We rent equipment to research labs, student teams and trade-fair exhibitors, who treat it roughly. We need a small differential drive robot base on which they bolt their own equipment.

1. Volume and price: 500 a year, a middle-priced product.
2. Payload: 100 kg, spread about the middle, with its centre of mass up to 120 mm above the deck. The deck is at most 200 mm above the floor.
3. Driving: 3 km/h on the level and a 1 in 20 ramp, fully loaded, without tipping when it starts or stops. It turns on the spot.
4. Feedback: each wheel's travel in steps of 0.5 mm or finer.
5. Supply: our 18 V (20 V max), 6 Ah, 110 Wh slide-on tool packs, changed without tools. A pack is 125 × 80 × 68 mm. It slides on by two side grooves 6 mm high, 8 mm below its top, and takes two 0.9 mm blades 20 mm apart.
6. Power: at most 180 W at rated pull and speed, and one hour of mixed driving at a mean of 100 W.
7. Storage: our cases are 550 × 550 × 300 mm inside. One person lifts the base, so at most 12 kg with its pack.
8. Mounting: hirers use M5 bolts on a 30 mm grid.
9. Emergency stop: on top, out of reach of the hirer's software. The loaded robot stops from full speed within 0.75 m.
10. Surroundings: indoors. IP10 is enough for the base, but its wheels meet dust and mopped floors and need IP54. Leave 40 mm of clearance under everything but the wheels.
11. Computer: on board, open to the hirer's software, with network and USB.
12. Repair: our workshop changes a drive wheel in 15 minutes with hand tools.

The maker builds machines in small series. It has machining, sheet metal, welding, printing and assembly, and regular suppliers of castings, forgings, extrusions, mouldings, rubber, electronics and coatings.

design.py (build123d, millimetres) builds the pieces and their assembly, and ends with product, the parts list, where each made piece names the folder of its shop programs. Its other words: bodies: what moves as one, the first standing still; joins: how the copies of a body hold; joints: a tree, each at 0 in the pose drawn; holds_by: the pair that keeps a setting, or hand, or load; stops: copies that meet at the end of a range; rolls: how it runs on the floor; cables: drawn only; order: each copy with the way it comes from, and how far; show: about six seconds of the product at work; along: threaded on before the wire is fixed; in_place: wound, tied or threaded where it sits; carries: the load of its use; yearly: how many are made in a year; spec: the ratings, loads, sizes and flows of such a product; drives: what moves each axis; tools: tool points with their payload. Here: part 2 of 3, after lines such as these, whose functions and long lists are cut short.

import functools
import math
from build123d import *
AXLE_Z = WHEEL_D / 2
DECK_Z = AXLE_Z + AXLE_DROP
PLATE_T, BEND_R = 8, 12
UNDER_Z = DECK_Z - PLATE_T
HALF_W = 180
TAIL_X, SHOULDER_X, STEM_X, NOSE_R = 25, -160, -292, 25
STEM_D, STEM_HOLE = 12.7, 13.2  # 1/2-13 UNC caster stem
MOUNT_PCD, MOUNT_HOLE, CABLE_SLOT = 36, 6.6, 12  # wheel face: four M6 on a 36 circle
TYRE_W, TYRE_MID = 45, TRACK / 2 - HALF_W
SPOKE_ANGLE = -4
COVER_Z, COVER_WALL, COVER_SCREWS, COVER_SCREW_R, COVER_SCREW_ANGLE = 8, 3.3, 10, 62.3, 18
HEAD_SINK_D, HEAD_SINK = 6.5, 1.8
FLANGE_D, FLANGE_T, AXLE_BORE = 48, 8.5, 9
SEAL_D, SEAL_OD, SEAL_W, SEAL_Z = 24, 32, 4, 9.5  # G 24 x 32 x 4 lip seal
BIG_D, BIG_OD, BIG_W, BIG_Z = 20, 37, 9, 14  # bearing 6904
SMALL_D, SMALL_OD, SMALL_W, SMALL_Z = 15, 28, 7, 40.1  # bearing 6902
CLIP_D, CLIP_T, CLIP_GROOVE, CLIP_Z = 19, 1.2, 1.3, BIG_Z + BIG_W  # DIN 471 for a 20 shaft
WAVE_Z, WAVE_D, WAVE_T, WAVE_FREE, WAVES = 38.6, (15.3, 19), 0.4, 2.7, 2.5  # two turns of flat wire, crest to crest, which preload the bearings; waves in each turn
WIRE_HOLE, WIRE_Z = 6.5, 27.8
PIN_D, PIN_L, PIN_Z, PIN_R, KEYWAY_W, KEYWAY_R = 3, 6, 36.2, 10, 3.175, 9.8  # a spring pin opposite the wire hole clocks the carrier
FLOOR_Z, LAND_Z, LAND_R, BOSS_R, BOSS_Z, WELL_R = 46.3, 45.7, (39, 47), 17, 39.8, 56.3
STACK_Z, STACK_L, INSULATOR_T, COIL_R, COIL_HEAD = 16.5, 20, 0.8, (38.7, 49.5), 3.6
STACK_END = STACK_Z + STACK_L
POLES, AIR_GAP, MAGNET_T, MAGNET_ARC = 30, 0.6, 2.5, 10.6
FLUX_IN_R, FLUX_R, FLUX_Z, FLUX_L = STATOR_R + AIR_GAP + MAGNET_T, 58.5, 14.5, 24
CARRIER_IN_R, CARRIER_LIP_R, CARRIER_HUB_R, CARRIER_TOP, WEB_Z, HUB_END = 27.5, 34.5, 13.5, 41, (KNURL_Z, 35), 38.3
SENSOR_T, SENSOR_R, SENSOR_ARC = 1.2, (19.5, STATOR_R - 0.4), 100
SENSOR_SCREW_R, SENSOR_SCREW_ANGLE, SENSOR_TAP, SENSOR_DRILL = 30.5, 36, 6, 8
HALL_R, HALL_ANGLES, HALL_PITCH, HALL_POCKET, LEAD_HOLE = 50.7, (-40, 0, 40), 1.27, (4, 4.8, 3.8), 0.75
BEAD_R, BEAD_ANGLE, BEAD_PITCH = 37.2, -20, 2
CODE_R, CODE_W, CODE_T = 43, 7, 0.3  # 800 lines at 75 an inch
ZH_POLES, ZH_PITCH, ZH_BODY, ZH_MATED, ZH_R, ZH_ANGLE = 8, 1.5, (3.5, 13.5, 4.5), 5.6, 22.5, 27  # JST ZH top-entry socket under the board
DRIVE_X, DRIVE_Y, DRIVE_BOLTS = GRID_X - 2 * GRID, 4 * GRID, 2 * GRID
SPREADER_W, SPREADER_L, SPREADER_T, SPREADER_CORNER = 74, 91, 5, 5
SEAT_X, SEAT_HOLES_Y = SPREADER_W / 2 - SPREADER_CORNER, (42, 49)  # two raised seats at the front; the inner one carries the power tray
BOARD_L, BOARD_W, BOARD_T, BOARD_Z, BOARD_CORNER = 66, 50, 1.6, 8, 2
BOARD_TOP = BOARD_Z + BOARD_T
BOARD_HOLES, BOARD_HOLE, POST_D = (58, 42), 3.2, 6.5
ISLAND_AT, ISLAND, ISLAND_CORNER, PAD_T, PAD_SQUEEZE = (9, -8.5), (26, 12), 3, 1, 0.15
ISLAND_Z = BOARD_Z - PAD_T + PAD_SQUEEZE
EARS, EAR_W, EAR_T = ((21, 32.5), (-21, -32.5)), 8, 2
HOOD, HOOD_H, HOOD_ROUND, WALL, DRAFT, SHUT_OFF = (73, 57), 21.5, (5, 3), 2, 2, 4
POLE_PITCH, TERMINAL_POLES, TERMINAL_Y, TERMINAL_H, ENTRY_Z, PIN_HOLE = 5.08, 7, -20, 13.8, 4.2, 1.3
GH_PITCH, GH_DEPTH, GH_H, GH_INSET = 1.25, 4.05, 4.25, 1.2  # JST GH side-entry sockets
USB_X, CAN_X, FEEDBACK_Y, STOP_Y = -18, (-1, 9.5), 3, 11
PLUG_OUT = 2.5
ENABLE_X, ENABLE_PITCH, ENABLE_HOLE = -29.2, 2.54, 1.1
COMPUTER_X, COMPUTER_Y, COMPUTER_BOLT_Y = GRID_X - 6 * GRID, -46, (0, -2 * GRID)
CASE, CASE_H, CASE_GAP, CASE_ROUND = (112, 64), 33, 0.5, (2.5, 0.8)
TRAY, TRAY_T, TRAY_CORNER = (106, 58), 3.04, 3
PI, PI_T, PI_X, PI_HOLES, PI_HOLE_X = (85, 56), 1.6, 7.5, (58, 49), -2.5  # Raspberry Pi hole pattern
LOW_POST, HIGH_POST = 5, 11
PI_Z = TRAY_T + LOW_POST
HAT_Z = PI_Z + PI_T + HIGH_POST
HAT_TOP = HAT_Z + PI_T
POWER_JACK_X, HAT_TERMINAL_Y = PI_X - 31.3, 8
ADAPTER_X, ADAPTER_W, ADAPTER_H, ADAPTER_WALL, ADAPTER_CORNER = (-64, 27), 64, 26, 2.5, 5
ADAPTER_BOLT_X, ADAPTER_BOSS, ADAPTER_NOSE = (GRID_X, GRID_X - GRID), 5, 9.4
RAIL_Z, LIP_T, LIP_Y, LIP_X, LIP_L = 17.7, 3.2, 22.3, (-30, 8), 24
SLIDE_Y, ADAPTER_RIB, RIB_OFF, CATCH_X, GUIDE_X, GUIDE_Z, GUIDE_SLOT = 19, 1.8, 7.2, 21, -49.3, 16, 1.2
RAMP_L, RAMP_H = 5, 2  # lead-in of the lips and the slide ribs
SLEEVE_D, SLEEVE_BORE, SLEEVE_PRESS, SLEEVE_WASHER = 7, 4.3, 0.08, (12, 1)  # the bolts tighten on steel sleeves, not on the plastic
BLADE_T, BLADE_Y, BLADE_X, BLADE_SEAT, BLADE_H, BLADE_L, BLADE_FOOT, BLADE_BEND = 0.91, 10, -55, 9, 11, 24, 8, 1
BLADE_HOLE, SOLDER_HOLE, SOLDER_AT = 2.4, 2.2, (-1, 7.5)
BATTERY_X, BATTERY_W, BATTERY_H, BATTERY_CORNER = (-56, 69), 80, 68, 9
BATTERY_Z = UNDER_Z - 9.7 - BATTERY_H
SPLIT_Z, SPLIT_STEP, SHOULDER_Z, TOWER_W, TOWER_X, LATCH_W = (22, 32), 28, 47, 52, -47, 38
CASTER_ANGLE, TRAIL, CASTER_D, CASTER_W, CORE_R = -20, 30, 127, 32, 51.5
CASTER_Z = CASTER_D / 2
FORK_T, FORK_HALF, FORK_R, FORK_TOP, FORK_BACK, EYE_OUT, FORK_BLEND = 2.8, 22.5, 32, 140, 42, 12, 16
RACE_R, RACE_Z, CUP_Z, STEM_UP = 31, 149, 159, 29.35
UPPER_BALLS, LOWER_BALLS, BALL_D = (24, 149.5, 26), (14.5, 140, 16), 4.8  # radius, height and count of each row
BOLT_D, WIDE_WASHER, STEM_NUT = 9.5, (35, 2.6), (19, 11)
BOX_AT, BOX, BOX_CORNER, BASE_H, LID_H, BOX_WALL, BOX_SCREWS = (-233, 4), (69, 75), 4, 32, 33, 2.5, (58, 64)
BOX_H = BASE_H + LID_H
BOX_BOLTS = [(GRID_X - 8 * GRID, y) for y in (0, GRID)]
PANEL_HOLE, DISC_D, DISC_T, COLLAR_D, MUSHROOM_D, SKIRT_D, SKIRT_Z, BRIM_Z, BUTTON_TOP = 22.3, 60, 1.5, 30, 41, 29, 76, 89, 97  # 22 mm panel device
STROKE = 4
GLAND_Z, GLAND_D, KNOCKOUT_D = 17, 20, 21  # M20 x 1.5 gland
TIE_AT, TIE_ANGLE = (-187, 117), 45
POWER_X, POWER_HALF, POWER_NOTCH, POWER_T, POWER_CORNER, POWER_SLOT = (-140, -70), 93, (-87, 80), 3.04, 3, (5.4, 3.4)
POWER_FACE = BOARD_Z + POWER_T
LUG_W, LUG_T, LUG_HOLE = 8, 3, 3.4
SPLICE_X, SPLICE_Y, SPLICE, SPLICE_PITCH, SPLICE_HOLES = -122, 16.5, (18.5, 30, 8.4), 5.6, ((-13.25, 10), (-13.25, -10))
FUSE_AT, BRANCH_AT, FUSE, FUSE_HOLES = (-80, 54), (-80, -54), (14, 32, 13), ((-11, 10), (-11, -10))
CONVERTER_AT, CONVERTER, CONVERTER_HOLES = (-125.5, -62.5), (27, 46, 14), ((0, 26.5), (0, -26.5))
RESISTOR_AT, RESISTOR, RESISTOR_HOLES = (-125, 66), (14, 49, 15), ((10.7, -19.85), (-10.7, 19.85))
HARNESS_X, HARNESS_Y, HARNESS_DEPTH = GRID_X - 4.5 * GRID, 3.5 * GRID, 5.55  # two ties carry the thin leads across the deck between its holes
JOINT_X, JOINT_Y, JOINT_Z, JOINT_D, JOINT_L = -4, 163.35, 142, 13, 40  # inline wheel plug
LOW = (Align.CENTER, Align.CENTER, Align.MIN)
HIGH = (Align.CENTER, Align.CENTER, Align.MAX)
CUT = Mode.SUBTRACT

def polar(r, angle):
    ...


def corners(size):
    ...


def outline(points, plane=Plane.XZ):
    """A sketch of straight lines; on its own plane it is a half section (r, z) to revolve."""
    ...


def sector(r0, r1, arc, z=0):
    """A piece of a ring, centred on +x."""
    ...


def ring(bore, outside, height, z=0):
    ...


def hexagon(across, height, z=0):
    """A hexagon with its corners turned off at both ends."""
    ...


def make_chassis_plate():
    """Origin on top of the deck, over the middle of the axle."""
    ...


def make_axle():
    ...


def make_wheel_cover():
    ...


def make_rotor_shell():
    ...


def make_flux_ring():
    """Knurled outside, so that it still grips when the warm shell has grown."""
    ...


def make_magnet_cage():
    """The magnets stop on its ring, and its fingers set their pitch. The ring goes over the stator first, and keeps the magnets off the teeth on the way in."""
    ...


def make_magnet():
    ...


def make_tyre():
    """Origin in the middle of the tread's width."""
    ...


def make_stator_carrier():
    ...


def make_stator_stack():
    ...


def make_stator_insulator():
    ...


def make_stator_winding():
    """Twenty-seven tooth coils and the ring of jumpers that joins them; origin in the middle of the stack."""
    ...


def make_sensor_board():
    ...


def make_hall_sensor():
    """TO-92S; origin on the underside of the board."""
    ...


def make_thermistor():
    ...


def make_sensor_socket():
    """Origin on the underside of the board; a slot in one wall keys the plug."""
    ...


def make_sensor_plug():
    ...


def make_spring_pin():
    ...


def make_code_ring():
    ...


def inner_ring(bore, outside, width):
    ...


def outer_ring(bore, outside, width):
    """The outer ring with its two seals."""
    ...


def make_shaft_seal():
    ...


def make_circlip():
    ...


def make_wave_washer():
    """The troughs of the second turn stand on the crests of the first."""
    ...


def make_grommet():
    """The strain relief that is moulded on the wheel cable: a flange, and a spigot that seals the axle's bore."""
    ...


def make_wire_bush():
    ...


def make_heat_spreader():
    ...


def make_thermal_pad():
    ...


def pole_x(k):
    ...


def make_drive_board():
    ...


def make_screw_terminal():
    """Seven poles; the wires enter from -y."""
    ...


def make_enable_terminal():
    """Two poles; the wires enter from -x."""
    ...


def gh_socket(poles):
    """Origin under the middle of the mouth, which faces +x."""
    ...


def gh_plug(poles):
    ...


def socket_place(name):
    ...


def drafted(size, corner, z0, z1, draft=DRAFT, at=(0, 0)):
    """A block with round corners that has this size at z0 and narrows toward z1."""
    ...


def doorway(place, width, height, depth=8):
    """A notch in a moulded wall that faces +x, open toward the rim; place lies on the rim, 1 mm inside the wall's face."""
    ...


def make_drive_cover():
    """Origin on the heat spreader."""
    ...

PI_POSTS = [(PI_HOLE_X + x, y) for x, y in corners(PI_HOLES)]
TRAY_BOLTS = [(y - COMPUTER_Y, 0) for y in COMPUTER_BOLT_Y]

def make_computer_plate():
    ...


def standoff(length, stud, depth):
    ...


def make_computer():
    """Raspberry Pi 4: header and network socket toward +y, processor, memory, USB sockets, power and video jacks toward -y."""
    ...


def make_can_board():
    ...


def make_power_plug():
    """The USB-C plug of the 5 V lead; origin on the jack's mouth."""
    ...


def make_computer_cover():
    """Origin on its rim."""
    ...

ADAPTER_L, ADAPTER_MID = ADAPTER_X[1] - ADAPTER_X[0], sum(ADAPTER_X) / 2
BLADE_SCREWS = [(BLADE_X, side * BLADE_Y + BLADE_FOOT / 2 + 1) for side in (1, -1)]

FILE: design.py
ADAPTER_DOORS = [(Pos(ADAPTER_X[1] - 1, 0, ADAPTER_H) * Rot(180, 0, 0), TOWER_W + 2, ADAPTER_H - ADAPTER_NOSE + RAMP_H, 12),  # the pack's way in, then the two leads' way out
                 *[(Pos(ADAPTER_X[0] + 1, y + 3, ADAPTER_H) * Rot(0, 180, 0), 10, ADAPTER_H - BLADE_SEAT) for y in (BLADE_Y, -BLADE_Y)]]


def lip_window(x, side):
    """The tooth of the cavity that shapes a lip and its ramp from above: three flanks shut on the core, the fourth lies in the wall."""
    inner, end, deep = ADAPTER_W / 2 - ADAPTER_WALL, x + LIP_L / 2, RAIL_Z + 1.4 * RAMP_H
    with BuildPart() as part:
        for z, corner in ((0, 1), (deep, 0.3)):
            shut, draft = ((deep - z) * math.tan(math.radians(a)) for a in (SHUT_OFF, DRAFT))
            y0, y1 = LIP_Y - 0.6 - shut, inner + draft
            with BuildSketch(Plane.XY.offset(z)):
                with Locations((x, side * (y0 + y1) / 2)):
                    RectangleRounded(LIP_L + 1.4 + 2 * shut, y1 - y0, corner)
        loft()
        extrude(outline([(x - LIP_L, RAIL_Z), (end - RAMP_L, RAIL_Z), (end + RAMP_L, RAIL_Z + 2 * RAMP_H), (x - LIP_L, RAIL_Z + 2 * RAMP_H)]), ADAPTER_W, both=True, mode=CUT)
    return part.part


def lip(x, side):
    """A lip that the pack's rail rides on; the end that meets the pack is cut back."""
    end = x + LIP_L / 2
    plan = [(x - LIP_L / 2, LIP_Y), (end - RAMP_L, LIP_Y), (end, LIP_Y + RAMP_H), (end, ADAPTER_W / 2), (x - LIP_L / 2, ADAPTER_W / 2)]
    with BuildPart() as part:
        extrude(outline([(u, side * v) for u, v in plan][::side], Plane.XY.offset(RAIL_Z)), LIP_T, taper=DRAFT)
    return part.part


def slide_rib(side):
    """A rib that the pack's top slides under, with a ramp at the door."""
    end = ADAPTER_X[1] - 1
    with BuildPart() as part:
        add(drafted((end - GUIDE_X, ADAPTER_RIB), 0.5, 1, ADAPTER_NOSE, 1, ((end + GUIDE_X) / 2, side * SLIDE_Y)))
        extrude(outline([(end, ADAPTER_NOSE - RAMP_H), (end, ADAPTER_NOSE), (end - RAMP_L, ADAPTER_NOSE)]), ADAPTER_W, both=True, mode=CUT)
    return part.part


def adapter_outside():
    """What the cavity forms: the body, the lips' windows, the bolt holes and two notches."""
    with BuildPart() as part:
        add(drafted((ADAPTER_L, ADAPTER_W), ADAPTER_CORNER, ADAPTER_H, 0, 1, (ADAPTER_MID, 0)))
        add([lip_window(x, side) for x in LIP_X for side in (1, -1)], mode=CUT)
        with Locations([(x, 0) for x in ADAPTER_BOLT_X]):
            Cylinder(SLEEVE_D / 2, ADAPTER_BOSS, align=LOW, mode=CUT)
        for side in (1, -1):
            add(drafted((3, 5), 1.2, 0, 2.5, 5, (ADAPTER_X[1] - 0.2, side * 20)), mode=CUT)
    return part.part


def make_battery_adapter():
    inner = (ADAPTER_L - 2 * ADAPTER_WALL, ADAPTER_W - 2 * ADAPTER_WALL)
    with BuildPart() as room:
        add(drafted(inner, ADAPTER_CORNER - ADAPTER_WALL, ADAPTER_H, ADAPTER_WALL, 1, (ADAPTER_MID, 0)))
        add([doorway(*door) for door in ADAPTER_DOORS])
        add([lip(x, side) for x in LIP_X for side in (1, -1)], mode=CUT)
        with Locations([(x, 0, 1) for x in ADAPTER_BOLT_X]):
            Cone(SLEEVE_D + 0.2, SLEEVE_D, ADAPTER_BOSS - 1, align=LOW, mode=CUT)
        with Locations([(*p, 1) for p in BLADE_SCREWS]):
            Cone(3.5, 3.3, BLADE_SEAT - 1, align=LOW, mode=CUT)
            with Locations((0, 0, 1)):
                Cone(0.84, 0.9, BLADE_SEAT - 2, align=LOW)
        for side in (1, -1):  # ribs that the pack slides on, and that stop it
            add(slide_rib(side), mode=CUT)
            add(drafted((17, 2), 0.6, 1, RAIL_Z, 1, (TOWER_X - 8.4, side * 22)), mode=CUT)
            for x in ADAPTER_BOLT_X:  # cross ribs that lead the pack's load to the bolts
                add(drafted((ADAPTER_RIB, 2 * SLIDE_Y), 0.5, 1, ADAPTER_NOSE - 0.4, 1, (x + side * RIB_OFF, 0)), mode=CUT)
        add(drafted((ADAPTER_RIB, ADAPTER_W - 2), 0.5, 1, ADAPTER_NOSE - 0.4, 1, (sum(LIP_X) / 2, 0)), mode=CUT)
        add(drafted((ADAPTER_RIB, 2 * SLIDE_Y), 0.5, 1, ADAPTER_NOSE - 0.4, 1, (CATCH_X, 0)), mode=CUT)  # the pack's latch catches behind this one
        add(drafted((2, 44), 0.6, 1, GUIDE_Z, 1, (GUIDE_X, 0)), mode=CUT)  # a slotted wall keeps the blades from turning
        for side in (1, -1):
            add(drafted((4, GUIDE_SLOT + 0.1), 0.3, GUIDE_Z, BLADE_SEAT + 3, 1, (GUIDE_X, side * BLADE_Y)))
    with BuildPart() as part:
        add(adapter_outside())
        add(room.part, mode=CUT)
    return part.part


def make_sleeve():
    with BuildPart() as part:
        add(ring(SLEEVE_BORE, SLEEVE_D + SLEEVE_PRESS, ADAPTER_BOSS))
        chamfer(part.edges().filter_by(GeomType.CIRCLE).group_by(SortBy.RADIUS)[-1], 0.3)
    return part.part


def make_contact_blade():
    """The foot lies on z = 0, the blade stands in the plane y = 0 and reaches toward +x."""
    half, bend = BLADE_T / 2, BLADE_BEND + BLADE_T
    with BuildPart() as part:
        with BuildSketch(Plane.YZ.offset(-BLADE_FOOT / 2)) as angle:
            with BuildLine():
                FilletPolyline((BLADE_FOOT + 1, 0), (-half, 0), (-half, BLADE_H), radius=bend)
                FilletPolyline((BLADE_FOOT + 1, BLADE_T), (half, BLADE_T), (half, BLADE_H), radius=BLADE_BEND)
                Line((BLADE_FOOT + 1, 0), (BLADE_FOOT + 1, BLADE_T))
                Line((-half, BLADE_H), (half, BLADE_H))
            make_face()
        extrude(amount=BLADE_FOOT)
        extrude(outline(blade_tongue(), Plane.XZ), half, both=True)
        with Locations((0, BLADE_FOOT / 2 + 1)):
            Cylinder(BLADE_HOLE / 2, BLADE_T, align=LOW, mode=CUT)
        with BuildSketch(Plane.XZ):  # the lead is soldered into this hole, so no current passes the screw
            with Locations(SOLDER_AT):
                Circle(SOLDER_HOLE / 2)
        extrude(amount=BLADE_T, both=True, mode=CUT)
    return part.part


def blade_tongue():
    tip, low = BLADE_L - BLADE_FOOT / 2, 3.5
    return [(BLADE_FOOT / 2, low), (tip - 1.5, low), (tip, low + 1.5), (tip, BLADE_H - 1.5), (tip - 1.5, BLADE_H), (BLADE_FOOT / 2, BLADE_H)]


# ================================================================ battery: z runs up from its underside, x as on the robot
BATTERY_L, BATTERY_MID = BATTERY_X[1] - BATTERY_X[0], sum(BATTERY_X) / 2
GROOVE_TOP = UNDER_Z - RAIL_Z - BATTERY_Z
LATCH_SLOPE = ((41, BATTERY_H - 1), (68, 45))
PACK_SCREWS, PACK_SINK, PACK_SCREW_L = [(x, y) for x in (BATTERY_X[0] + 16, BATTERY_X[1] - 19) for y in (29, -29)], 15, 25


@functools.cache
def battery_body():
    tail = BATTERY_X[1]
    with BuildPart() as part:
        with BuildSketch(Plane.XY.offset(2)):
            with Locations((BATTERY_MID - 1.5, 0)):
                RectangleRounded(BATTERY_L - 3, BATTERY_W, BATTERY_CORNER)
        extrude(amount=SHOULDER_Z - 2)
        fillet(part.edges().group_by(Axis.Z)[-1], 10)
        fillet(part.edges().group_by(Axis.Z)[0], 4)
        with BuildPart() as tower:
            extrude(outline([(TOWER_X, 30), (TOWER_X, BATTERY_H - 1), (TOWER_X + 2.5, BATTERY_H), (40, BATTERY_H), (tail - 7, 56.5), (tail, 44), (tail - 1, 6), (50, 6), (50, 30)]), 30, both=True)
            plan = [(TOWER_X, TOWER_W / 2 - 1.2), (TOWER_X + 3, TOWER_W / 2), (ADAPTER_X[1] + 2, TOWER_W / 2), (45, 29), (tail + 1, 27)]
            extrude(outline(plan + [(x, -y) for x, y in plan[::-1]], Plane.XY), BATTERY_H, dir=(0, 0, 1), mode=Mode.INTERSECT)
            fillet([e for e in tower.edges() if e.center().X > 39 and abs(e.center().Y) > 20 and e.center().Z > 20 and (e.center().X > 60 or e.center().Z > 50)], 3)
        add(tower.part)
    return part.part


def battery_split():
    """All that lies below the seam of the two mouldings."""
    low, high = SPLIT_Z
    with BuildPart() as part:
        extrude(outline([(-70, -1), (80, -1), (80, high + 2), (SPLIT_STEP + 8, high - 1), (SPLIT_STEP - 3, low), (-70, low)]), 50, both=True)
    return part.part


def make_battery_base():
    with BuildPart() as part:
        add(battery_body())
        add(battery_split(), mode=Mode.INTERSECT)
        with BuildSketch():
            with Locations(PACK_SCREWS):
                RectangleRounded(24, 16, 7)
            with Locations([(x, 0) for x in range(-22, 36, 7)]):
                RectangleRounded(3.5, BATTERY_W - 2, 1)
        extrude(amount=5)
        with Locations((BATTERY_X[1], 0, 4)):
            with GridLocations(0, 8, 1, 4):
                Box(5, 3.5, 22, align=LOW, mode=CUT)
        with Locations(PACK_SCREWS):
            Cylinder(3.2, PACK_SINK, align=LOW, mode=CUT)
            Cylinder(1.6, BATTERY_H, align=LOW, mode=CUT)
    return part.part


def latch_room():
    """The latch's button, its slider and its hook."""
    (x0, z0), (x1, z1), hook = *LATCH_SLOPE, CATCH_X - ADAPTER_RIB / 2 - 0.1
    with BuildPart() as part:
        extrude(outline([(x0, z0 + 3), (x1 + 3, z0 - 3), (x1 + 3, z1 - 4), (x1 - 8, z1 - 4), (x0, z0 - 12)]), LATCH_W / 2, both=True)
        with BuildSketch():
            with Locations((x0 + 20, 0)):
                RectangleRounded(40, LATCH_W, 5)
        extrude(amount=BATTERY_H + 5, mode=Mode.INTERSECT)
        extrude(outline([(x0 + 2, z0 - 10), (x0 + 2, z0 - 5), (hook, z0 - 5), (hook, BATTERY_H + 3), (hook - 1.5, BATTERY_H + 3), (hook - 6.4, BATTERY_H), (hook - 6.4, z0 - 10)]), 12, both=True)
    return part.part


def contact_room():
    with BuildPart() as part:
        with Locations([(TOWER_X + 1, side * BLADE_Y, BATTERY_H - 11) for side in (1, -1)]):
            Box(13, 3, 9, align=(Align.MIN, Align.CENTER, Align.MIN))
    return part.part


def blade_slots():
    with BuildPart() as part:
        with Locations([(TOWER_X, side * BLADE_Y, BATTERY_H - 10.6) for side in (1, -1)]):
            Box(26, BLADE_T, 8.2, align=LOW)
    return part.part


def make_battery_top():
    with BuildPart() as part:
        add(battery_body())
        add(battery_split(), mode=CUT)
        with Locations([(TOWER_X, side * (LIP_Y + 4.7), GROOVE_TOP) for side in (1, -1)]):
            Box(2 * (ADAPTER_X[1] - TOWER_X - 6), 10, 6, align=HIGH, mode=CUT)
        add([latch_room(), contact_room(), blade_slots()], mode=CUT)
        with Locations(PACK_SCREWS):
            Cylinder(1.15, PACK_SINK + PACK_SCREW_L + 1.5, align=LOW, mode=CUT)
    return part.part


def make_battery_latch():
    (x0, z0), (x1, z1) = LATCH_SLOPE
    with BuildPart() as part:
        add(latch_room())
        extrude(outline([(x0 - 1, z0 + 1), (x0 + 5, z0 - 1.5), (x0 + 7, z0 - 7), (x0 + 17, z0 - 11), (x0 + 21, z0 - 9.7), (x0 + 23, z0 - 12), (x1 + 1, z1 - 0.5), (x1 + 0.5, z1 - 5), (x1 + 5, z1 - 5), (x1 + 5, z0 + 5), (x0 - 1, z0 + 5)]),
                30, both=True, mode=CUT)
        with Locations([(x0 + 8.5 + 2.4 * k, 0, z0 - 7.6 - 0.96 * k) for k in range(4)]):
            Box(1.2, LATCH_W - 10, 1.6)
        for side in (1, -1):
            extrude(outline([(x0 + 5, z0 - 1.5), (x0 + 5, z0 - 10), (x0 + 21, z0 - 15), (x0 + 21, z0 - 9.7)], Plane.XZ.offset(side * (LATCH_W / 2 - 1.5))), 1.5, both=True)
    return part.part


def make_battery_contact():
    with BuildPart() as part:
        Box(13, 3, 9, align=(Align.MIN, Align.CENTER, Align.MIN))
        with Locations((0, 0, 0.4)):
            Box(24, BLADE_T, 8.2, align=LOW, mode=CUT)
    return part.part


# ================================================================ caster: z runs up from the floor
def make_caster_stem():
    """The stem, its hexagon, the upper race cup, the kingpin and the lower cup, riveted together."""
    upper, lower = UPPER_BALLS[1] + BALL_D / 2, LOWER_BALLS[1] - BALL_D / 2
    top, stem = DECK_Z + STEM_UP, STEM_D / 2
    with BuildPart() as part:
        with BuildSketch(Plane.XZ):
            with BuildLine():
                Polyline((RACE_R, RACE_Z), (RACE_R - 2.5, RACE_Z), (RACE_R - 2.8, upper), (8, upper), (8, lower), (17.5, lower), (18, lower + 1.5), (19.5, lower + 1.5), (19, lower - 2.5), (9, lower - 2.5), (7, lower - 5),
                         (0, lower - 5), (0, top), (stem - 1.2, top), (stem, top - 1.2), (stem, CUP_Z), (RACE_R - 10, CUP_Z))
                RadiusArc((RACE_R - 10, CUP_Z), (RACE_R, RACE_Z), 10)
            make_face()
        revolve(axis=Axis.Z)
        add(hexagon(24, UNDER_Z - CUP_Z + 1, CUP_Z - 1))
    return part.part


def ball_row(row):
    """A row of balls in its cage."""
    r, z, count = row
    with BuildPart() as part:
        add(ring(2 * r - 1.6, 2 * r + 1.6, 0.8, z - 0.4))
        with Locations((0, 0, z)):
            with PolarLocations(r, count):
                Sphere(BALL_D / 2)
    return part.part


def fork_body(less):
    """The pressing's outside, or with less = its thickness the room in it: round under the race, flat at the axle."""
    half = FORK_HALF - less

    def level(z, radius):
        r = radius - less
        x = math.sqrt(r * r - half * half)
        with BuildSketch(Plane.XY.offset(z)) as sketch:
            with BuildLine():
                Polyline((x, half), (FORK_BACK + 3 + less, half), (FORK_BACK + 3 + less, -half), (x, -half))
                ThreePointArc((x, half), (-r, 0), (x, -half))
            make_face()
            fillet(sketch.vertices().group_by(Axis.X)[0], FORK_BLEND + less)
        return sketch.sketch

    with BuildPart() as part:
        loft([level(z, r) for z, r in ((CASTER_Z - 15, FORK_HALF + 0.5), (80, FORK_HALF + 1.2), (105, FORK_HALF + 4.5), (125, FORK_R - 1.8), (FORK_TOP - less, FORK_R - 1))])
        if not less:
            fillet([e for e in part.edges().group_by(Axis.Z)[-1] if e.center().X < FORK_BACK], 3)
    return part.part


def make_caster_fork():
    upper, lower = UPPER_BALLS[1] - BALL_D / 2, LOWER_BALLS[1] + BALL_D / 2
    with BuildPart() as part:
        add(fork_body(0))
        add(fork_body(FORK_T), mode=CUT)
        with BuildSketch(Plane.XZ):
            with BuildLine():
                eye = CenterArc((TRAIL, CASTER_Z), EYE_OUT, 225, 135)
                Polyline(eye @ 1, (FORK_BACK, FORK_TOP), (-FORK_R - 1, FORK_TOP), (-FORK_R - 1, 124))
                ThreePointArc((-FORK_R - 1, 124), (-9, 88), eye @ 0)
            make_face()
            with Locations((TRAIL, CASTER_Z)):
                Circle(BOLT_D / 2 + 0.1, mode=CUT)
            with Locations((FORK_BACK - 9, 124.5)):
                Circle(2.4, mode=CUT)
        extrude(amount=40, both=True, mode=Mode.INTERSECT)
        with Locations((0, 0, FORK_TOP)):
            Cylinder(21, 2 * FORK_T + 1, mode=CUT)
        revolve(outline([(9, lower), (21, lower), (21, FORK_TOP - 1), (FORK_R - 3, FORK_TOP - 1), (FORK_R, FORK_TOP + 2), (FORK_R, upper - 0.8), (FORK_R - 0.8, upper), (9, upper)]), Axis.Z)
    return part.part


CASTER_HUB = FORK_HALF - FORK_T - 2.2


def make_caster_tread():
    half, r = CASTER_W / 2, CASTER_D / 2
    with BuildPart() as part:
        with BuildSketch(Plane.XZ) as section:
            with BuildLine():
                Polyline((r - 4, half - 0.5), (CORE_R, half), (CORE_R, -half), (r - 4, 0.5 - half))
                ThreePointArc((r - 4, half - 0.5), (r, 0), (r - 4, 0.5 - half))
            make_face()
            fillet(section.vertices().group_by(Axis.X)[-1], 4)
        revolve(axis=Axis.Z)
    return part.part


def make_caster_core():
    half = CASTER_W / 2
    dish = [(19, CASTER_HUB), (22, 12.5), (CORE_R - 11, 12), (CORE_R - 6, half)]
    side = [(11, CASTER_HUB - 8), (14, CASTER_HUB - 8), (14, CASTER_HUB), *dish, (CORE_R, half)]
    with BuildPart() as part:
        with BuildSketch(Plane.XZ) as section:
            add(outline(side + [(r, -z) for r, z in side[::-1]], Plane.XY))
            fillet([v for v in section.vertices() if dish[0][0] - 0.1 < v.X < dish[-1][0] + 0.1], 4)
        revolve(axis=Axis.Z)
    return part.part


def make_caster_spacer():
    with BuildPart() as part:
        add(ring(BOLT_D + 0.2, 12, CASTER_HUB - 0.3, 0.3))
        add(ring(BOLT_D + 0.2, 17, FORK_HALF - FORK_T - CASTER_HUB, CASTER_HUB))
    return part.part


def make_caster_bolt():
    with BuildPart() as part:
        add(hexagon(14.3, 6))
        Cylinder(BOLT_D / 2, 2 * FORK_HALF + 9.5, align=HIGH)
        with Locations((0, 0, -2 * FORK_HALF - 9.5)):
            Cylinder(2, 3, align=LOW, mode=CUT)
    return part.part


def make_caster_nut():
    with BuildPart() as part:
        add(hexagon(14.3, 6.5))
        with Locations((0, 0, 6.5)):
            Cone(7, 6.2, 3, align=LOW)
        Cylinder(BOLT_D / 2, 10, align=LOW, mode=CUT)
    return part.part


# ================================================================ stop box
def box_half(height, z, floor_z):
    with BuildPart() as part:
        with BuildSketch(Plane.XY.offset(z)):
            RectangleRounded(*BOX, BOX_CORNER)
        extrude(amount=height)
        fillet(part.edges().group_by(Axis.Z)[-1 if z else 0], 1.5 if z else 0.8)
        with BuildSketch(Plane.XY.offset(floor_z)):
            RectangleRounded(BOX[0] - 2 * BOX_WALL, BOX[1] - 2 * BOX_WALL, 1.5)
            with Locations(corners(BOX_SCREWS)):
                RectangleRounded(11, 11, 5, mode=CUT)
        extrude(amount=height - BOX_WALL, mode=CUT)
    return part.part


def make_stop_box_base():
    with BuildPart() as part:
        add(box_half(BASE_H, 0, BOX_WALL))
        with Locations([(*p, BASE_H) for p in corners(BOX_SCREWS)]):
            Cylinder(1.15, 14, align=HIGH, mode=CUT)
        with Locations([(x - BOX_AT[0], y - BOX_AT[1]) for x, y in BOX_BOLTS]):
            Cylinder(2.25, BOX_WALL, align=LOW, mode=CUT)
        with BuildSketch(Plane.XZ.offset(-BOX[1] / 2)):
            with Locations((0, GLAND_Z)):
                Circle(GLAND_D / 2 + 0.2)
        extrude(amount=BOX_WALL, mode=CUT)
        with BuildSketch(Plane.XZ.offset(BOX[1] / 2)):
            with Locations((0, GLAND_Z - 2)):
                Circle(KNOCKOUT_D / 2)
                Circle(KNOCKOUT_D / 2 - 1.3, mode=CUT)
        extrude(amount=-0.9, mode=CUT)
    return part.part


LID_SINK, LABEL_X, LABEL, SEAM_W, SEAM_L = 3.2, 14, (19, 19), 0.5, 65


def make_stop_box_lid():
    with BuildPart() as part:
        add(box_half(LID_H, BASE_H, BASE_H))
        with Locations((0, 0, BOX_H)):
            Hole(PANEL_HOLE / 2)
            with Locations(corners(BOX_SCREWS)):
                CounterBoreHole(1.6, 3.8, LID_SINK, LID_H)
        with BuildSketch(Plane.XY.offset(BOX_H)):  # the frame of a label field, and the seam across the lid at its foot
            with Locations((LABEL_X, 0)):
                Rectangle(*LABEL, align=(Align.MIN, Align.CENTER))
                Rectangle(LABEL[0] - SEAM_W, LABEL[1] - 2 * SEAM_W, align=(Align.MIN, Align.CENTER), mode=CUT)
                Rectangle(SEAM_W, SEAM_L)
        extrude(amount=-0.3, mode=CUT)
    return part.part


def make_legend_disc():
    with BuildPart() as part:
        add(ring(PANEL_HOLE, DISC_D, DISC_T))
        fillet(part.edges().group_by(Axis.Z)[-1].sort_by(SortBy.LENGTH)[-1], 0.8)
    return part.part


COLLAR_Z, BARREL_Z = BOX_H + DISC_T, BOX_H - 18
CATCH, CATCH_Z = 0.5, BARREL_Z + 3.8


def make_button_body():
    """The black collar, its guide for the head, and the threaded barrel through the lid."""
    guide = SKIRT_D / 2 - 1.4
    with BuildPart() as part:
        revolve(outline([(5.1, BARREL_Z), (10.4, BARREL_Z), (11, BARREL_Z + 1.5), (11, CATCH_Z), (11 - CATCH, CATCH_Z), (11 - CATCH, CATCH_Z + 2.2), (11, CATCH_Z + 2.2), (11, COLLAR_Z), (COLLAR_D / 2, COLLAR_Z), (COLLAR_D / 2, COLLAR_Z + 3.5), (guide + 0.6, SKIRT_Z - STROKE - 0.3), (guide, SKIRT_Z - STROKE - 0.3),
                         (guide, BRIM_Z - STROKE), (5.1, BRIM_Z - STROKE)]), Axis.Z)
    return part.part


def make_button_head():
    skirt, brim = SKIRT_D / 2, MUSHROOM_D / 2
    with BuildPart() as part:
        with BuildSketch(Plane.XZ) as section:
            with BuildLine():
                Polyline((0, BUTTON_TOP), (0, BARREL_Z - 2), (7, BARREL_Z - 2), (7, BARREL_Z), (5, BARREL_Z), (5, BRIM_Z), (skirt - 1.2, BRIM_Z), (skirt - 1.2, SKIRT_Z), (skirt, SKIRT_Z), (skirt, BRIM_Z), (brim - 0.6, BRIM_Z), (brim, BUTTON_TOP - 4))
                TangentArc((brim, BUTTON_TOP - 4), (brim - 4, BUTTON_TOP), tangent=(0, 1))
                Line((brim - 4, BUTTON_TOP), (0, BUTTON_TOP))
            make_face()
        revolve(axis=Axis.Z)
        with Locations((0, 0, BRIM_Z)):
            with PolarLocations(brim + 0.1, 40):
                Cylinder(0.8, 4, align=LOW, mode=CUT)
        with BuildSketch(Plane.XY.offset(BUTTON_TOP)):  # three arrows: twist to release
            with PolarLocations(0, 3, 30):
                add(sector(12.6, 13.6, 70))
            with PolarLocations(13.1, 3, -7):
                RegularPolygon(1.9, 3, rotation=-90)
        extrude(amount=-0.4, mode=CUT)
    return part.part


def make_button_nut():
    with BuildPart() as part:
        add(ring(22, 30, 6))
        with PolarLocations(15.5, 8):
            Cylinder(2, 6, align=LOW, mode=CUT)
    return part.part


BLOCK_Z, BLOCK_TERMINAL_X, BLOCK_WIRE_Z = 18, 13, 23


def make_contact_block():
    """The clip that holds it on the barrel, and one normally closed block with two screw terminals."""
    with BuildPart() as barb:
        extrude(outline([(11.2, CATCH_Z), (11 - CATCH, CATCH_Z), (11 - CATCH, CATCH_Z + 0.6), (11.2, BARREL_Z + 6)]), 1.5, both=True)
    with BuildPart() as part:
        with Locations((0, 0, BARREL_Z - 8)):
            Box(38, 28, 14, align=LOW)
        extrude(outline([(-19, BARREL_Z - 8), (-19, BLOCK_Z + 4), (-12, BLOCK_Z), (12, BLOCK_Z), (19, BLOCK_Z + 4), (19, BARREL_Z - 8)]), 5, both=True)
        with Locations((0, 0, BARREL_Z)):
            Cylinder(11, 6, align=LOW, mode=CUT)
            Cylinder(7.5, 2.3 + STROKE, align=HIGH, mode=CUT)
        with PolarLocations(0, 2, 90):  # two spring arms that catch in the barrel's groove
            add(barb.part)
            with Locations((0, 0, BARREL_Z + 6)):
                with Locations((11.5, 3), (11.5, -3)):
                    Box(5, 1, 12, align=HIGH, mode=CUT)
                with Locations((13.2, 0)):
                    Box(2, 6, 12, align=HIGH, mode=CUT)
        with Locations([(side * BLOCK_TERMINAL_X, 5, BLOCK_WIRE_Z) for side in (1, -1)]):
            Box(4, 6, 4, mode=CUT)
    return part.part


def make_gland():
    """Origin on the wall; the cap nut stands toward +z."""
    with BuildPart() as part:
        Cylinder(GLAND_D / 2, 8, align=HIGH)
        add(hexagon(24, 13))
        with Locations((0, 0, 13)):
            Cylinder(11.5, 7, align=LOW)
        fillet(part.edges().group_by(Axis.Z)[-1], 4)
        Cylinder(4, 40, mode=CUT)
        with Locations((0, 0, 20)):
            Cylinder(6, 4, mode=CUT)
    return part.part


# ================================================================ wiring parts
def make_tie_mount():
    with BuildPart() as part:
        with BuildSketch():
            RectangleRounded(19, 19, 1.5)
        extrude(amount=1.8)
        with BuildPart(mode=Mode.PRIVATE) as web:
            extrude(outline([(4, 1), (12, 1), (12, 2), (5.5, 3.8), (4, 3.8)]), 0.6, both=True)
        with PolarLocations(0, 4, 45):
            add(web.part)
        Box(8, 8, 4, align=LOW)
        with Locations((0, 0, 1.8)):
            Box(2.8, 9, 1.1, align=LOW, mode=CUT)
    return part.part

def make_cable_tie():
    """Through the mount and round the wires, which run along x."""
    with BuildPart() as part:
        with BuildSketch(Plane.YZ):
            with Locations((0, 4.95)):
                RectangleRounded(10.4, 6.3, 1.2)
                Rectangle(8.4, 4.3, mode=CUT)
        extrude(amount=1.25, both=True)
        with Locations((0, 4, 9.1)):  # the head, with its slot for the strap
            Box(4.6, 4.4, 4)
            with Locations((0, 0.7, 1.5)):
                Box(2.7, 1.3, 2, mode=CUT)
    return part.part


def make_wire_tie():
    """Drawn tight round two wires that run along x."""
    with BuildPart() as part:
        with BuildSketch(Plane.YZ):
            SlotOverall(6.9, 4.3)
            SlotOverall(4.9, 2.3, mode=CUT)
        extrude(amount=1.25, both=True)
        with Locations((0, 1, 3.5)):  # the head, with its slot for the strap
            Box(4.6, 4, 3.6)
            Box(2.7, 5, 1.5, mode=CUT)
    return part.part


POWER_SCREWS = [(DRIVE_X - y, side * (DRIVE_Y - SEAT_X)) for side in (1, -1) for y in SEAT_HOLES_Y]
LUG_SCREWS = [(x + u, -y + v) for (x, y), holes in (((SPLICE_X, -SPLICE_Y), SPLICE_HOLES), ((SPLICE_X, SPLICE_Y), SPLICE_HOLES), (FUSE_AT, FUSE_HOLES), (BRANCH_AT, FUSE_HOLES),
                                                   (CONVERTER_AT, CONVERTER_HOLES), (RESISTOR_AT, RESISTOR_HOLES)) for u, v in holes]


def power_sketch():
    """The notches clear the drives' covers; the slots take up the play of the drives' bolts."""
    (nose, tail), (x, y) = POWER_X, POWER_NOTCH
    half = [(nose, POWER_HALF), (x, POWER_HALF), (x, y), (tail, y)]
    with BuildSketch() as sketch:
        add(outline([(u, -v) for u, v in half] + half[::-1], Plane.XY))
        fillet(sketch.vertices(), POWER_CORNER)
        with Locations(POWER_SCREWS):
            SlotOverall(*POWER_SLOT, rotation=90, mode=CUT)
    return sketch.sketch


def make_power_tray():
    """z runs down, x as on the robot."""
    with BuildPart() as part:
        extrude(power_sketch(), POWER_T)
        with Locations(LUG_SCREWS):
            Cylinder(1.5, POWER_T, align=LOW, mode=CUT)  # M3
    return part.part


def lugs(holes, turn=0):
    """Screw lugs that reach out from under a part, along x or turned."""
    with BuildPart() as part:
        with BuildSketch():
            for x, y in holes:
                inward = Vector(0, -y) if turn else Vector(-x, 0)
                with Locations(Vector(x, y) + inward.normalized() * LUG_W / 2):
                    SlotCenterToCenter(LUG_W, LUG_W - 1, rotation=turn)
            with Locations(holes):
                Circle(LUG_HOLE / 2, mode=CUT)
        extrude(amount=LUG_T)
    return part.part


def make_splice():
    """A five-way lever splice in its carrier; the wires enter from +x."""
    with BuildPart() as part:
        Box(*SPLICE[:2], SPLICE[2] - 1.2, align=LOW)
        add(lugs(SPLICE_HOLES))
        with GridLocations(0, SPLICE_PITCH, 1, 5):
            with Locations((2, 0, SPLICE[2] - 1.2)):
                Box(13, 4.4, 1.2, align=LOW)
            with Locations((SPLICE[0] / 2, 0, 4)):
                Box(8, 3.8, 3.8, mode=CUT)
    return part.part


def make_fuse_holder():
    with BuildPart() as part:
        Box(*FUSE[:2], FUSE[2] - 5, align=LOW)
        Box(FUSE[0] - 3, 24, FUSE[2], align=LOW)
        fillet(part.edges().filter_by(Axis.Z), 2)
        add(lugs(FUSE_HOLES))
    return part.part


def make_converter():
    with BuildPart() as part:
        Box(*CONVERTER, align=LOW)
        fillet(part.edges().filter_by(Axis.Z), 2.5)
        add(lugs(CONVERTER_HOLES, 90))
        with Locations((0, 0, CONVERTER[2])):
            with GridLocations(4, 0, 5, 1):
                Box(2, CONVERTER[1], 4, mode=CUT)
    return part.part


def make_brake_resistor():
    """Wire-wound in a ribbed aluminium case, with two screw lugs."""
    with BuildPart() as part:
        Box(*RESISTOR, align=LOW)
        with Locations((0, 0, RESISTOR[2])):
            with GridLocations(3, 0, 4, 1):
                Box(1.4, RESISTOR[1], 4, mode=CUT)
        add(lugs(RESISTOR_HOLES))
    return part.part


def make_wheel_plug():
    """A waterproof inline plug and socket, mated."""
    r, half = JOINT_D / 2, JOINT_L / 2
    with BuildPart() as part:
        revolve(outline([(0, -half), (r - 2, -half), (r, 8 - half), (r, -0.4), (r - 0.6, 0), (r, 0.4), (r, half - 8), (r - 2, half), (0, half)]), Axis.Z)
    return part.part


def make_plug_clip():
    """A self-adhesive C-clip; its foot lies toward +x."""
    reach = HALF_W - PLATE_T - JOINT_Y
    with BuildPart() as part:
        with BuildSketch():
            Circle(JOINT_D / 2 + 1.4)
            with Locations((reach - 0.7, 0)):
                Rectangle(1.4, 18)
            Circle(JOINT_D / 2, mode=CUT)
            with Locations((-JOINT_D / 2, 0)):
                Rectangle(8, JOINT_D - 1.2, mode=CUT)
        extrude(amount=6, both=True)
    return part.part


# ================================================================ standard fasteners
def screw(d, length, head, key=0.0, start=0.0):
    """head: its outline (r, z) from the shank up; key: the size of the hexagon socket, or 0 for a cross recess."""
    top = head[-1][1]
    with BuildPart() as part:
        revolve(outline([(0, -length), (0.4 * d, -length), (d / 2, 0.1 * d - length), (d / 2, start), *head, (0, top)]), Axis.Z)
        with BuildSketch(Plane.XY.offset(top)):
            if key:
                RegularPolygon(key / 2, 6, major_radius=False)
            else:
                Rectangle(d, 0.22 * d)
                Rectangle(0.22 * d, d)
        extrude(amount=-0.42 * d, mode=CUT)
    return part.part


def cap_screw(d, length, head, key):
    return screw(d, length, [(head / 2, 0), (head / 2, 0.9 * d), (head / 2 - 0.1 * d, d)], key)


def button_screw(d, length, head, key):
    return screw(d, length, [(head / 2, 0), (head / 2, 0.08 * d), (0.42 * head, 0.3 * d), (0.25 * head, 0.55 * d)], key)


def countersunk_screw(d, length, key):
    return screw(d, length, [(1.12 * d, 0)], key, -0.62 * d)


def tapping_screw(d, length):
    return screw(d, length, [(0.95 * d, 0), (0.95 * d, 0.48 * d), (0.62 * d, 0.83 * d)])


def nut(d, across, height):
    with BuildPart() as part:
        add(hexagon(across, height))
        Cylinder(d / 2, height, align=LOW, mode=CUT)
    return part.part


# ================================================================ places
def hung(x, y, side):
    """Under the deck: z points down, x toward this side."""
    return Plane((x, y, UNDER_Z), x_dir=(0, side, 0), z_dir=(0, 0, -1)).location


FLIP = Rot(180, 0, 0)
SIDES = (-1, 1)  # near, far
HUBS = [Pos(0, side * HALF_W, AXLE_Z) * Rot(-90 * side, 0, 0) for side in SIDES]
ROTORS = [hub * Rot(0, 0, SPOKE_ANGLE) for hub in HUBS]
DRIVES = [hung(DRIVE_X, side * DRIVE_Y, -1) for side in SIDES]
COMPUTER = hung(COMPUTER_X, COMPUTER_Y, 1)
ADAPTER = Pos(0, 0, UNDER_Z) * FLIP
POWER = Pos(0, 0, UNDER_Z - BOARD_Z) * FLIP
SENSOR_SOCKET = Rot(0, 0, ZH_ANGLE) * Pos(ZH_R, 0, CARRIER_TOP)
BATTERY = Pos(0, 0, BATTERY_Z)
FORK = Pos(STEM_X, 0) * Rot(0, 0, CASTER_ANGLE)
CASTER = FORK * Pos(TRAIL, 0, CASTER_Z) * Rot(90, 0, 0)
STOP = Pos(*BOX_AT, DECK_Z)
GLAND = STOP * Pos(0, BOX[1] / 2, GLAND_Z) * Rot(-90, 0, 0)
TIE = Pos(*TIE_AT, DECK_Z) * Rot(0, 0, TIE_ANGLE)
WIRE_TURN, WIRE_DOWN = (STOP * Pos(0, 66, GLAND_Z)).position, (TIE * Pos(-14, 0, 5.7)).position  # the stop wires run straight between these
WIRE_WAY = (WIRE_DOWN - WIRE_TURN).normalized()
WIRE_TIE = Plane(WIRE_TURN + WIRE_WAY * 8, x_dir=WIRE_WAY, z_dir=WIRE_WAY.cross(Vector(0, 0, 1)).cross(WIRE_WAY)).location
PLUGS = [Plane((JOINT_X, side * JOINT_Y, JOINT_Z), x_dir=(0, side, 0), z_dir=(1, 0, 0)).location for side in SIDES]
DRIVE_BOLT_PLACES = [drive * Pos(*p) for drive in DRIVES for p in corners((DRIVE_BOLTS, DRIVE_BOLTS))]
ADAPTER_BOLT_PLACES = [ADAPTER * Pos(x, 0) for x in ADAPTER_BOLT_X]
M4_TOPS = [p * Pos(0, 0, -PLATE_T) * FLIP for p in DRIVE_BOLT_PLACES + ADAPTER_BOLT_PLACES] + [Pos(*p, UNDER_Z) * FLIP for p in BOX_BOLTS]
M3_TOPS = [Pos(COMPUTER_X, y, DECK_Z) for y in COMPUTER_BOLT_Y]
MOUNTS = [hub * Pos(*polar(MOUNT_PCD / 2, 45 + 90 * k), -PLATE_T) * FLIP for hub in HUBS for k in range(4)]
TIES = [TIE, *(Pos(HARNESS_X, side * HARNESS_Y, UNDER_Z) * FLIP * Rot(0, 0, 90) for side in SIDES)]


def on_tray(x, y):
    return Pos(x, y, UNDER_Z - POWER_FACE) * FLIP


def copies(piece, places):
    return [place * piece for place in places]


def each(places, *spots):
    return [place * spot for place in places for spot in spots]


def at_z(z):
    return Pos(0, 0, z)


if __name__ == "__main__":
    assembly = Compound(children=[
        at_z(DECK_Z) * make_chassis_plate(),  # Chassis plate-1
        *copies(make_axle(), HUBS),  # Axle
        *copies(ring(6.4, 12, 1.6), MOUNTS),  # Wheel washer
        *copies(cap_screw(6, 16, 10, 5), each(MOUNTS, at_z(1.6))),  # Wheel screw with thread lock
        *copies(make_grommet(), HUBS),  # Axle grommet
        *copies(make_spring_pin(), each(HUBS, Pos(-PIN_R, 0, PIN_Z) * Rot(0, 90, 0))),  # Carrier pin
        *copies(make_wire_bush(), each(HUBS, Pos(AXLE_BORE / 2 - 0.5, 0, WIRE_Z) * Rot(0, 90, 0))),  # Wire bush
        *copies(inner_ring(BIG_D, BIG_OD, BIG_W), each(HUBS, at_z(BIG_Z))),  # Cover bearing inner ring
        *copies(outer_ring(BIG_D, BIG_OD, BIG_W), each(HUBS, at_z(BIG_Z))),  # Cover bearing outer ring
        *copies(inner_ring(SMALL_D, SMALL_OD, SMALL_W), each(HUBS, at_z(SMALL_Z))),  # Shell bearing inner ring
        *copies(outer_ring(SMALL_D, SMALL_OD, SMALL_W), each(HUBS, at_z(SMALL_Z))),  # Shell bearing outer ring
        *copies(make_circlip(), each(HUBS, at_z(CLIP_Z))),  # Circlip
        *copies(make_wave_washer(), each(HUBS, at_z(WAVE_Z))),  # Wave washer
        *copies(make_stator_carrier(), HUBS),  # Stator carrier
        *copies(make_stator_stack(), each(HUBS, at_z(STACK_Z))),  # Motor stator
        *copies(make_stator_insulator(), each(HUBS, at_z(STACK_Z - INSULATOR_T), at_z(STACK_END))),  # Stator insulator
        *copies(make_stator_winding(), each(HUBS, at_z(STACK_Z + STACK_L / 2))),  # Stator winding
        *copies(make_sensor_board(), each(HUBS, at_z(CARRIER_TOP))),  # Encoder and Hall board
        *copies(make_hall_sensor(), each(HUBS, *[Rot(0, 0, a) * Pos(HALL_R, 0, CARRIER_TOP) for a in HALL_ANGLES])),  # Hall sensor
        *copies(make_thermistor(), each(HUBS, Rot(0, 0, BEAD_ANGLE) * Pos(BEAD_R, 0, CARRIER_TOP))),  # Thermistor
        *copies(make_sensor_socket(), each(HUBS, SENSOR_SOCKET)),  # Sensor socket
        *copies(make_sensor_plug(), each(HUBS, SENSOR_SOCKET)),  # Sensor plug
        *copies(button_screw(2.5, 6, 4.7, 1.5), each(HUBS, *[Pos(*polar(SENSOR_SCREW_R, s * SENSOR_SCREW_ANGLE), CARRIER_TOP + SENSOR_T) for s in SIDES])),  # Sensor board screw
        *copies(make_rotor_shell(), ROTORS),  # Rotor shell
        *copies(make_flux_ring(), each(ROTORS, at_z(FLUX_Z))),  # Rotor flux ring
        *copies(make_magnet_cage(), each(ROTORS, at_z(FLUX_Z))),  # Magnet cage
        *copies(make_magnet(), each(ROTORS, *[Rot(0, 0, k * 360 / POLES) * at_z(STACK_Z) for k in range(0, POLES, 2)])),  # North rotor magnet
        *copies(make_magnet(), each(ROTORS, *[Rot(0, 0, k * 360 / POLES) * at_z(STACK_Z) for k in range(1, POLES, 2)])),  # South rotor magnet
        *copies(make_code_ring(), each(ROTORS, at_z(LAND_Z - CODE_T))),  # Encoder code ring
        *copies(make_tyre(), each(ROTORS, at_z(TYRE_MID))),  # Tyre
        *copies(make_wheel_cover(), ROTORS),  # Wheel cover
        *copies(make_shaft_seal(), each(ROTORS, at_z(SEAL_Z))),  # Shaft seal
        *copies(button_screw(3, 10, 5.7, 2), each(ROTORS, *[Pos(*polar(COVER_SCREW_R, COVER_SCREW_ANGLE + k * 360 / COVER_SCREWS), COVER_Z + HEAD_SINK) * FLIP for k in range(COVER_SCREWS)])),  # Cover screw with thread lock
        *copies(make_heat_spreader(), DRIVES),  # Heat spreader
        *copies(make_thermal_pad(), each(DRIVES, Pos(*ISLAND_AT, ISLAND_Z))),  # Thermal pad
        *copies(make_drive_board(), each(DRIVES, at_z(BOARD_Z))),  # Drive board
        *copies(make_screw_terminal(), each(DRIVES, Pos(0, TERMINAL_Y, BOARD_TOP))),  # Screw terminal
        *copies(gh_socket(8), each(DRIVES, socket_place("feedback"))),  # Feedback socket
        *copies(gh_plug(8), each(DRIVES, socket_place("feedback"))),  # Feedback plug
        *copies(gh_socket(4), each(DRIVES, socket_place("can in"), socket_place("can out"))),  # CAN socket
        *copies(gh_plug(4), each(DRIVES, socket_place("can in"), socket_place("can out"))[:3]),  # CAN plug
        *copies(make_enable_terminal(), each(DRIVES, Pos(ENABLE_X, STOP_Y, BOARD_TOP))),  # Enable terminal
        *copies(make_drive_cover(), each(DRIVES, at_z(SPREADER_T))),  # Drive cover
        *copies(button_screw(3, 6, 5.7, 2), each(DRIVES, *[Pos(*p, BOARD_TOP) for p in corners(BOARD_HOLES)], *[Pos(*p, SPREADER_T + EAR_T) for p in EARS])),  # Drive screw
        *copies(countersunk_screw(4, 18, 2.5), each(DRIVE_BOLT_PLACES, at_z(SPREADER_T))),  # Deck bolt
        *copies(ring(4.3, 9, 0.8), M4_TOPS),  # Deck washer
        *copies(nut(4, 7, 3.2), each(M4_TOPS, at_z(0.8))),  # Deck nut
        COMPUTER * make_computer_plate(),  # Computer plate-1
        *copies(countersunk_screw(3, 16, 2), each([COMPUTER], *[Pos(*p, TRAY_T) for p in TRAY_BOLTS])),  # Computer bolt
        *copies(ring(3.2, 7, 0.5), M3_TOPS),  # Small washer
        *copies(nut(3, 5.5, 2.4), each(M3_TOPS, at_z(0.5))),  # Small nut
        *copies(standoff(LOW_POST, 3, 4), each([COMPUTER], *[Pos(*p, TRAY_T) for p in PI_POSTS])),  # Short standoff
        COMPUTER * at_z(PI_Z) * make_computer(),  # Computer-1
        *copies(standoff(HIGH_POST, 5, 6), each([COMPUTER], *[Pos(*p, PI_Z + PI_T) for p in PI_POSTS])),  # Long standoff
        COMPUTER * at_z(HAT_Z) * make_can_board(),  # CAN board-1
        COMPUTER * at_z(CASE_GAP) * make_computer_cover(),  # Computer cover-1
        *copies(button_screw(2.5, 8, 4.7, 1.5), each([COMPUTER], *[Pos(*p, HAT_TOP + WALL) for p in PI_POSTS])),  # Computer screw
        COMPUTER * Pos(POWER_JACK_X, -PI[1] / 2 - 1, PI_Z + PI_T + 1.6) * make_power_plug(),  # Power plug-1
        ADAPTER * make_battery_adapter(),  # Battery adapter-1
        *copies(make_sleeve(), ADAPTER_BOLT_PLACES),  # Adapter sleeve
        *copies(ring(SLEEVE_BORE, *SLEEVE_WASHER), each(ADAPTER_BOLT_PLACES, at_z(ADAPTER_BOSS))),  # Adapter washer
        *copies(button_screw(4, 20, 7.6, 2.5), each(ADAPTER_BOLT_PLACES, at_z(ADAPTER_BOSS + SLEEVE_WASHER[1]))),  # Adapter bolt
        *copies(make_contact_blade(), each([ADAPTER], *[Pos(BLADE_X, s * BLADE_Y, BLADE_SEAT) for s in SIDES])),  # Contact blade
        *copies(tapping_screw(2.2, 6.5), each([ADAPTER], *[Pos(*p, BLADE_SEAT + BLADE_T) for p in BLADE_SCREWS])),  # Blade screw
        BATTERY * make_battery_base(),  # Battery base-1
        BATTERY * make_battery_top(),  # Battery top-1
        BATTERY * make_battery_latch(),  # Battery latch-1
        *copies(make_battery_contact(), each([BATTERY], *[Pos(TOWER_X + 1, s * BLADE_Y, BATTERY_H - 11) for s in SIDES])),  # Battery contact
        *copies(tapping_screw(2.9, PACK_SCREW_L), each([BATTERY], *[Pos(*p, PACK_SINK) * FLIP for p in PACK_SCREWS])),  # Battery screw
        FORK * make_caster_stem(),  # Caster stem-1
        FORK * ball_row(UPPER_BALLS),  # Caster upper balls-1
        FORK * ball_row(LOWER_BALLS),  # Caster lower balls-1
        FORK * make_caster_fork(),  # Caster fork-1
        CASTER * make_caster_tread(),  # Caster tread-1
        CASTER * make_caster_core(),  # Caster core-1
        *copies(inner_ring(12, 28, 8), each([CASTER, CASTER * FLIP], at_z(CASTER_HUB - 8))),  # Caster bearing inner ring
        *copies(outer_ring(12, 28, 8), each([CASTER, CASTER * FLIP], at_z(CASTER_HUB - 8))),  # Caster bearing outer ring
        *copies(make_caster_spacer(), [CASTER, CASTER * FLIP]),  # Caster spacer
        CASTER * FLIP * at_z(FORK_HALF) * make_caster_bolt(),  # Caster bolt-1
        CASTER * at_z(FORK_HALF) * make_caster_nut(),  # Caster nut-1
        Pos(STEM_X, 0, DECK_Z) * ring(13.5, *WIDE_WASHER),  # Stem washer-1
        Pos(STEM_X, 0, DECK_Z + WIDE_WASHER[1]) * Rot(0, 0, 45) * nut(STEM_D, *STEM_NUT),  # Stem nut-1
        STOP * make_stop_box_base(),  # Stop box base-1
        *copies(button_screw(4, 18, 7.6, 2.5), [Pos(*p, DECK_Z + BOX_WALL) for p in BOX_BOLTS]),  # Stop box bolt
        STOP * make_stop_box_lid(),  # Stop box lid-1
        *copies(tapping_screw(2.9, 38), each([STOP], *[Pos(*p, BOX_H - LID_SINK) for p in corners(BOX_SCREWS)])),  # Lid screw
        STOP * at_z(BOX_H) * make_legend_disc(),  # Legend disc-1
        STOP * make_button_body(),  # Stop button body-1
        STOP * make_button_head(),  # Stop button head-1
        STOP * at_z(BOX_H - BOX_WALL - 6) * make_button_nut(),  # Stop button nut-1
        STOP * make_contact_block(),  # Stop contact block-1
        GLAND * make_gland(),  # Cable gland-1
        GLAND * at_z(-BOX_WALL - 4) * nut(GLAND_D, 24, 4),  # Gland nut-1
        *copies(make_tie_mount(), TIES),  # Tie mount
        *copies(make_cable_tie(), TIES),  # Cable tie
        WIRE_TIE * make_wire_tie(),  # Wire tie-1
        POWER * make_power_tray(),  # Power tray-1
        *copies(button_screw(3, 8, 5.7, 2), each([POWER], *[Pos(*p, POWER_T) for p in POWER_SCREWS])),  # Tray screw
        *copies(make_splice(), [on_tray(SPLICE_X, s * SPLICE_Y) for s in SIDES]),  # Lever splice
        on_tray(*FUSE_AT) * make_fuse_holder(),  # Fuse holder-1
        on_tray(*BRANCH_AT) * make_fuse_holder(),  # Branch fuse holder-1
        on_tray(*CONVERTER_AT) * make_converter(),  # Converter-1
        on_tray(*RESISTOR_AT) * make_brake_resistor(),  # Brake resistor-1
        *copies(button_screw(3, 6, 5.7, 2), each([POWER], *[Pos(*p, POWER_T + LUG_T) for p in LUG_SCREWS])),  # Lug screw
        *copies(make_wheel_plug(), PLUGS),  # Wheel plug
        *copies(make_plug_clip(), PLUGS),  # Plug clip
    ])


# ================================================================ wiring
LEAD_Z = UNDER_Z - POWER_FACE - 4  # the entries of the parts on the tray
MAIN_LEAD, DRIVE_LEAD, PHASE_LEAD = 3.2, 2.6, 1.8  # 2.5 mm2 and 1.5 mm2 in silicone, 1 mm2 in PTFE


def spot(place, *point):
    return (place * Pos(*point)).position


def lead(d, colour, *points):
    """A cable on the frame along straight runs through the points, bent at each to three diameters or more."""
    p = [Vector(q) for q in points]
    ways = [(b - a).normalized() for a, b in zip(p, p[1:])]
    needs = [0, *(3.1 * d * math.tan(math.radians(u.get_angle(v)) / 2) for u, v in zip(ways, ways[1:])), 0]
    rooms = [(b - a).length / (m + n) for a, b, m, n in zip(p, p[1:], needs, needs[1:])]
    through = [(p[0], ways[0])]
    for k in range(1, len(p) - 1):
        u, v = ways[k - 1], ways[k]
        back = needs[k] * min(rooms[k - 1], rooms[k], 1.8)
        middle = p[k] + (v - u).normalized() * back * math.tan(math.radians(u.get_angle(v)) / 4)
        through += [(p[k] - u * back, u), (middle, (u + v).normalized()), (p[k] + v * back, v)]
    through.append((p[-1], ways[-1]))
    through = [a for a, b in zip(through, through[1:]) if (a[0] - b[0]).length > 0.8] + through[-1:]
    return {"d": d, "finish": colour + " rubber", "through": [["frame", [round(c, 2) for c in q], [round(c, 3) for c in u]] for q, u in through]}


def pole(drive, k, out=1):
    """Terminal poles: 0 and 1 brake resistor, 2 plus, 3 minus, 4 to 6 phases A, B and C."""
    return spot(drive, pole_x(k), TERMINAL_Y - out, BOARD_TOP + ENTRY_Z)


def plug(drive, name, out=0):
    return spot(drive * socket_place(name), PLUG_OUT + out, 0, GH_H / 2)


def enable(drive, side, out=0):
    return spot(drive, ENABLE_X - 1 - out, STOP_Y + side * ENABLE_PITCH / 2, BOARD_TOP + 3)


def splice(side, k, out=0):
    """side 1: plus, -1: minus; k counts the entries from the centre line outward."""
    return Vector(SPLICE_X + SPLICE[0] / 2 - 3.5 + out, side * (SPLICE_Y + (k - 2) * SPLICE_PITCH), LEAD_Z)
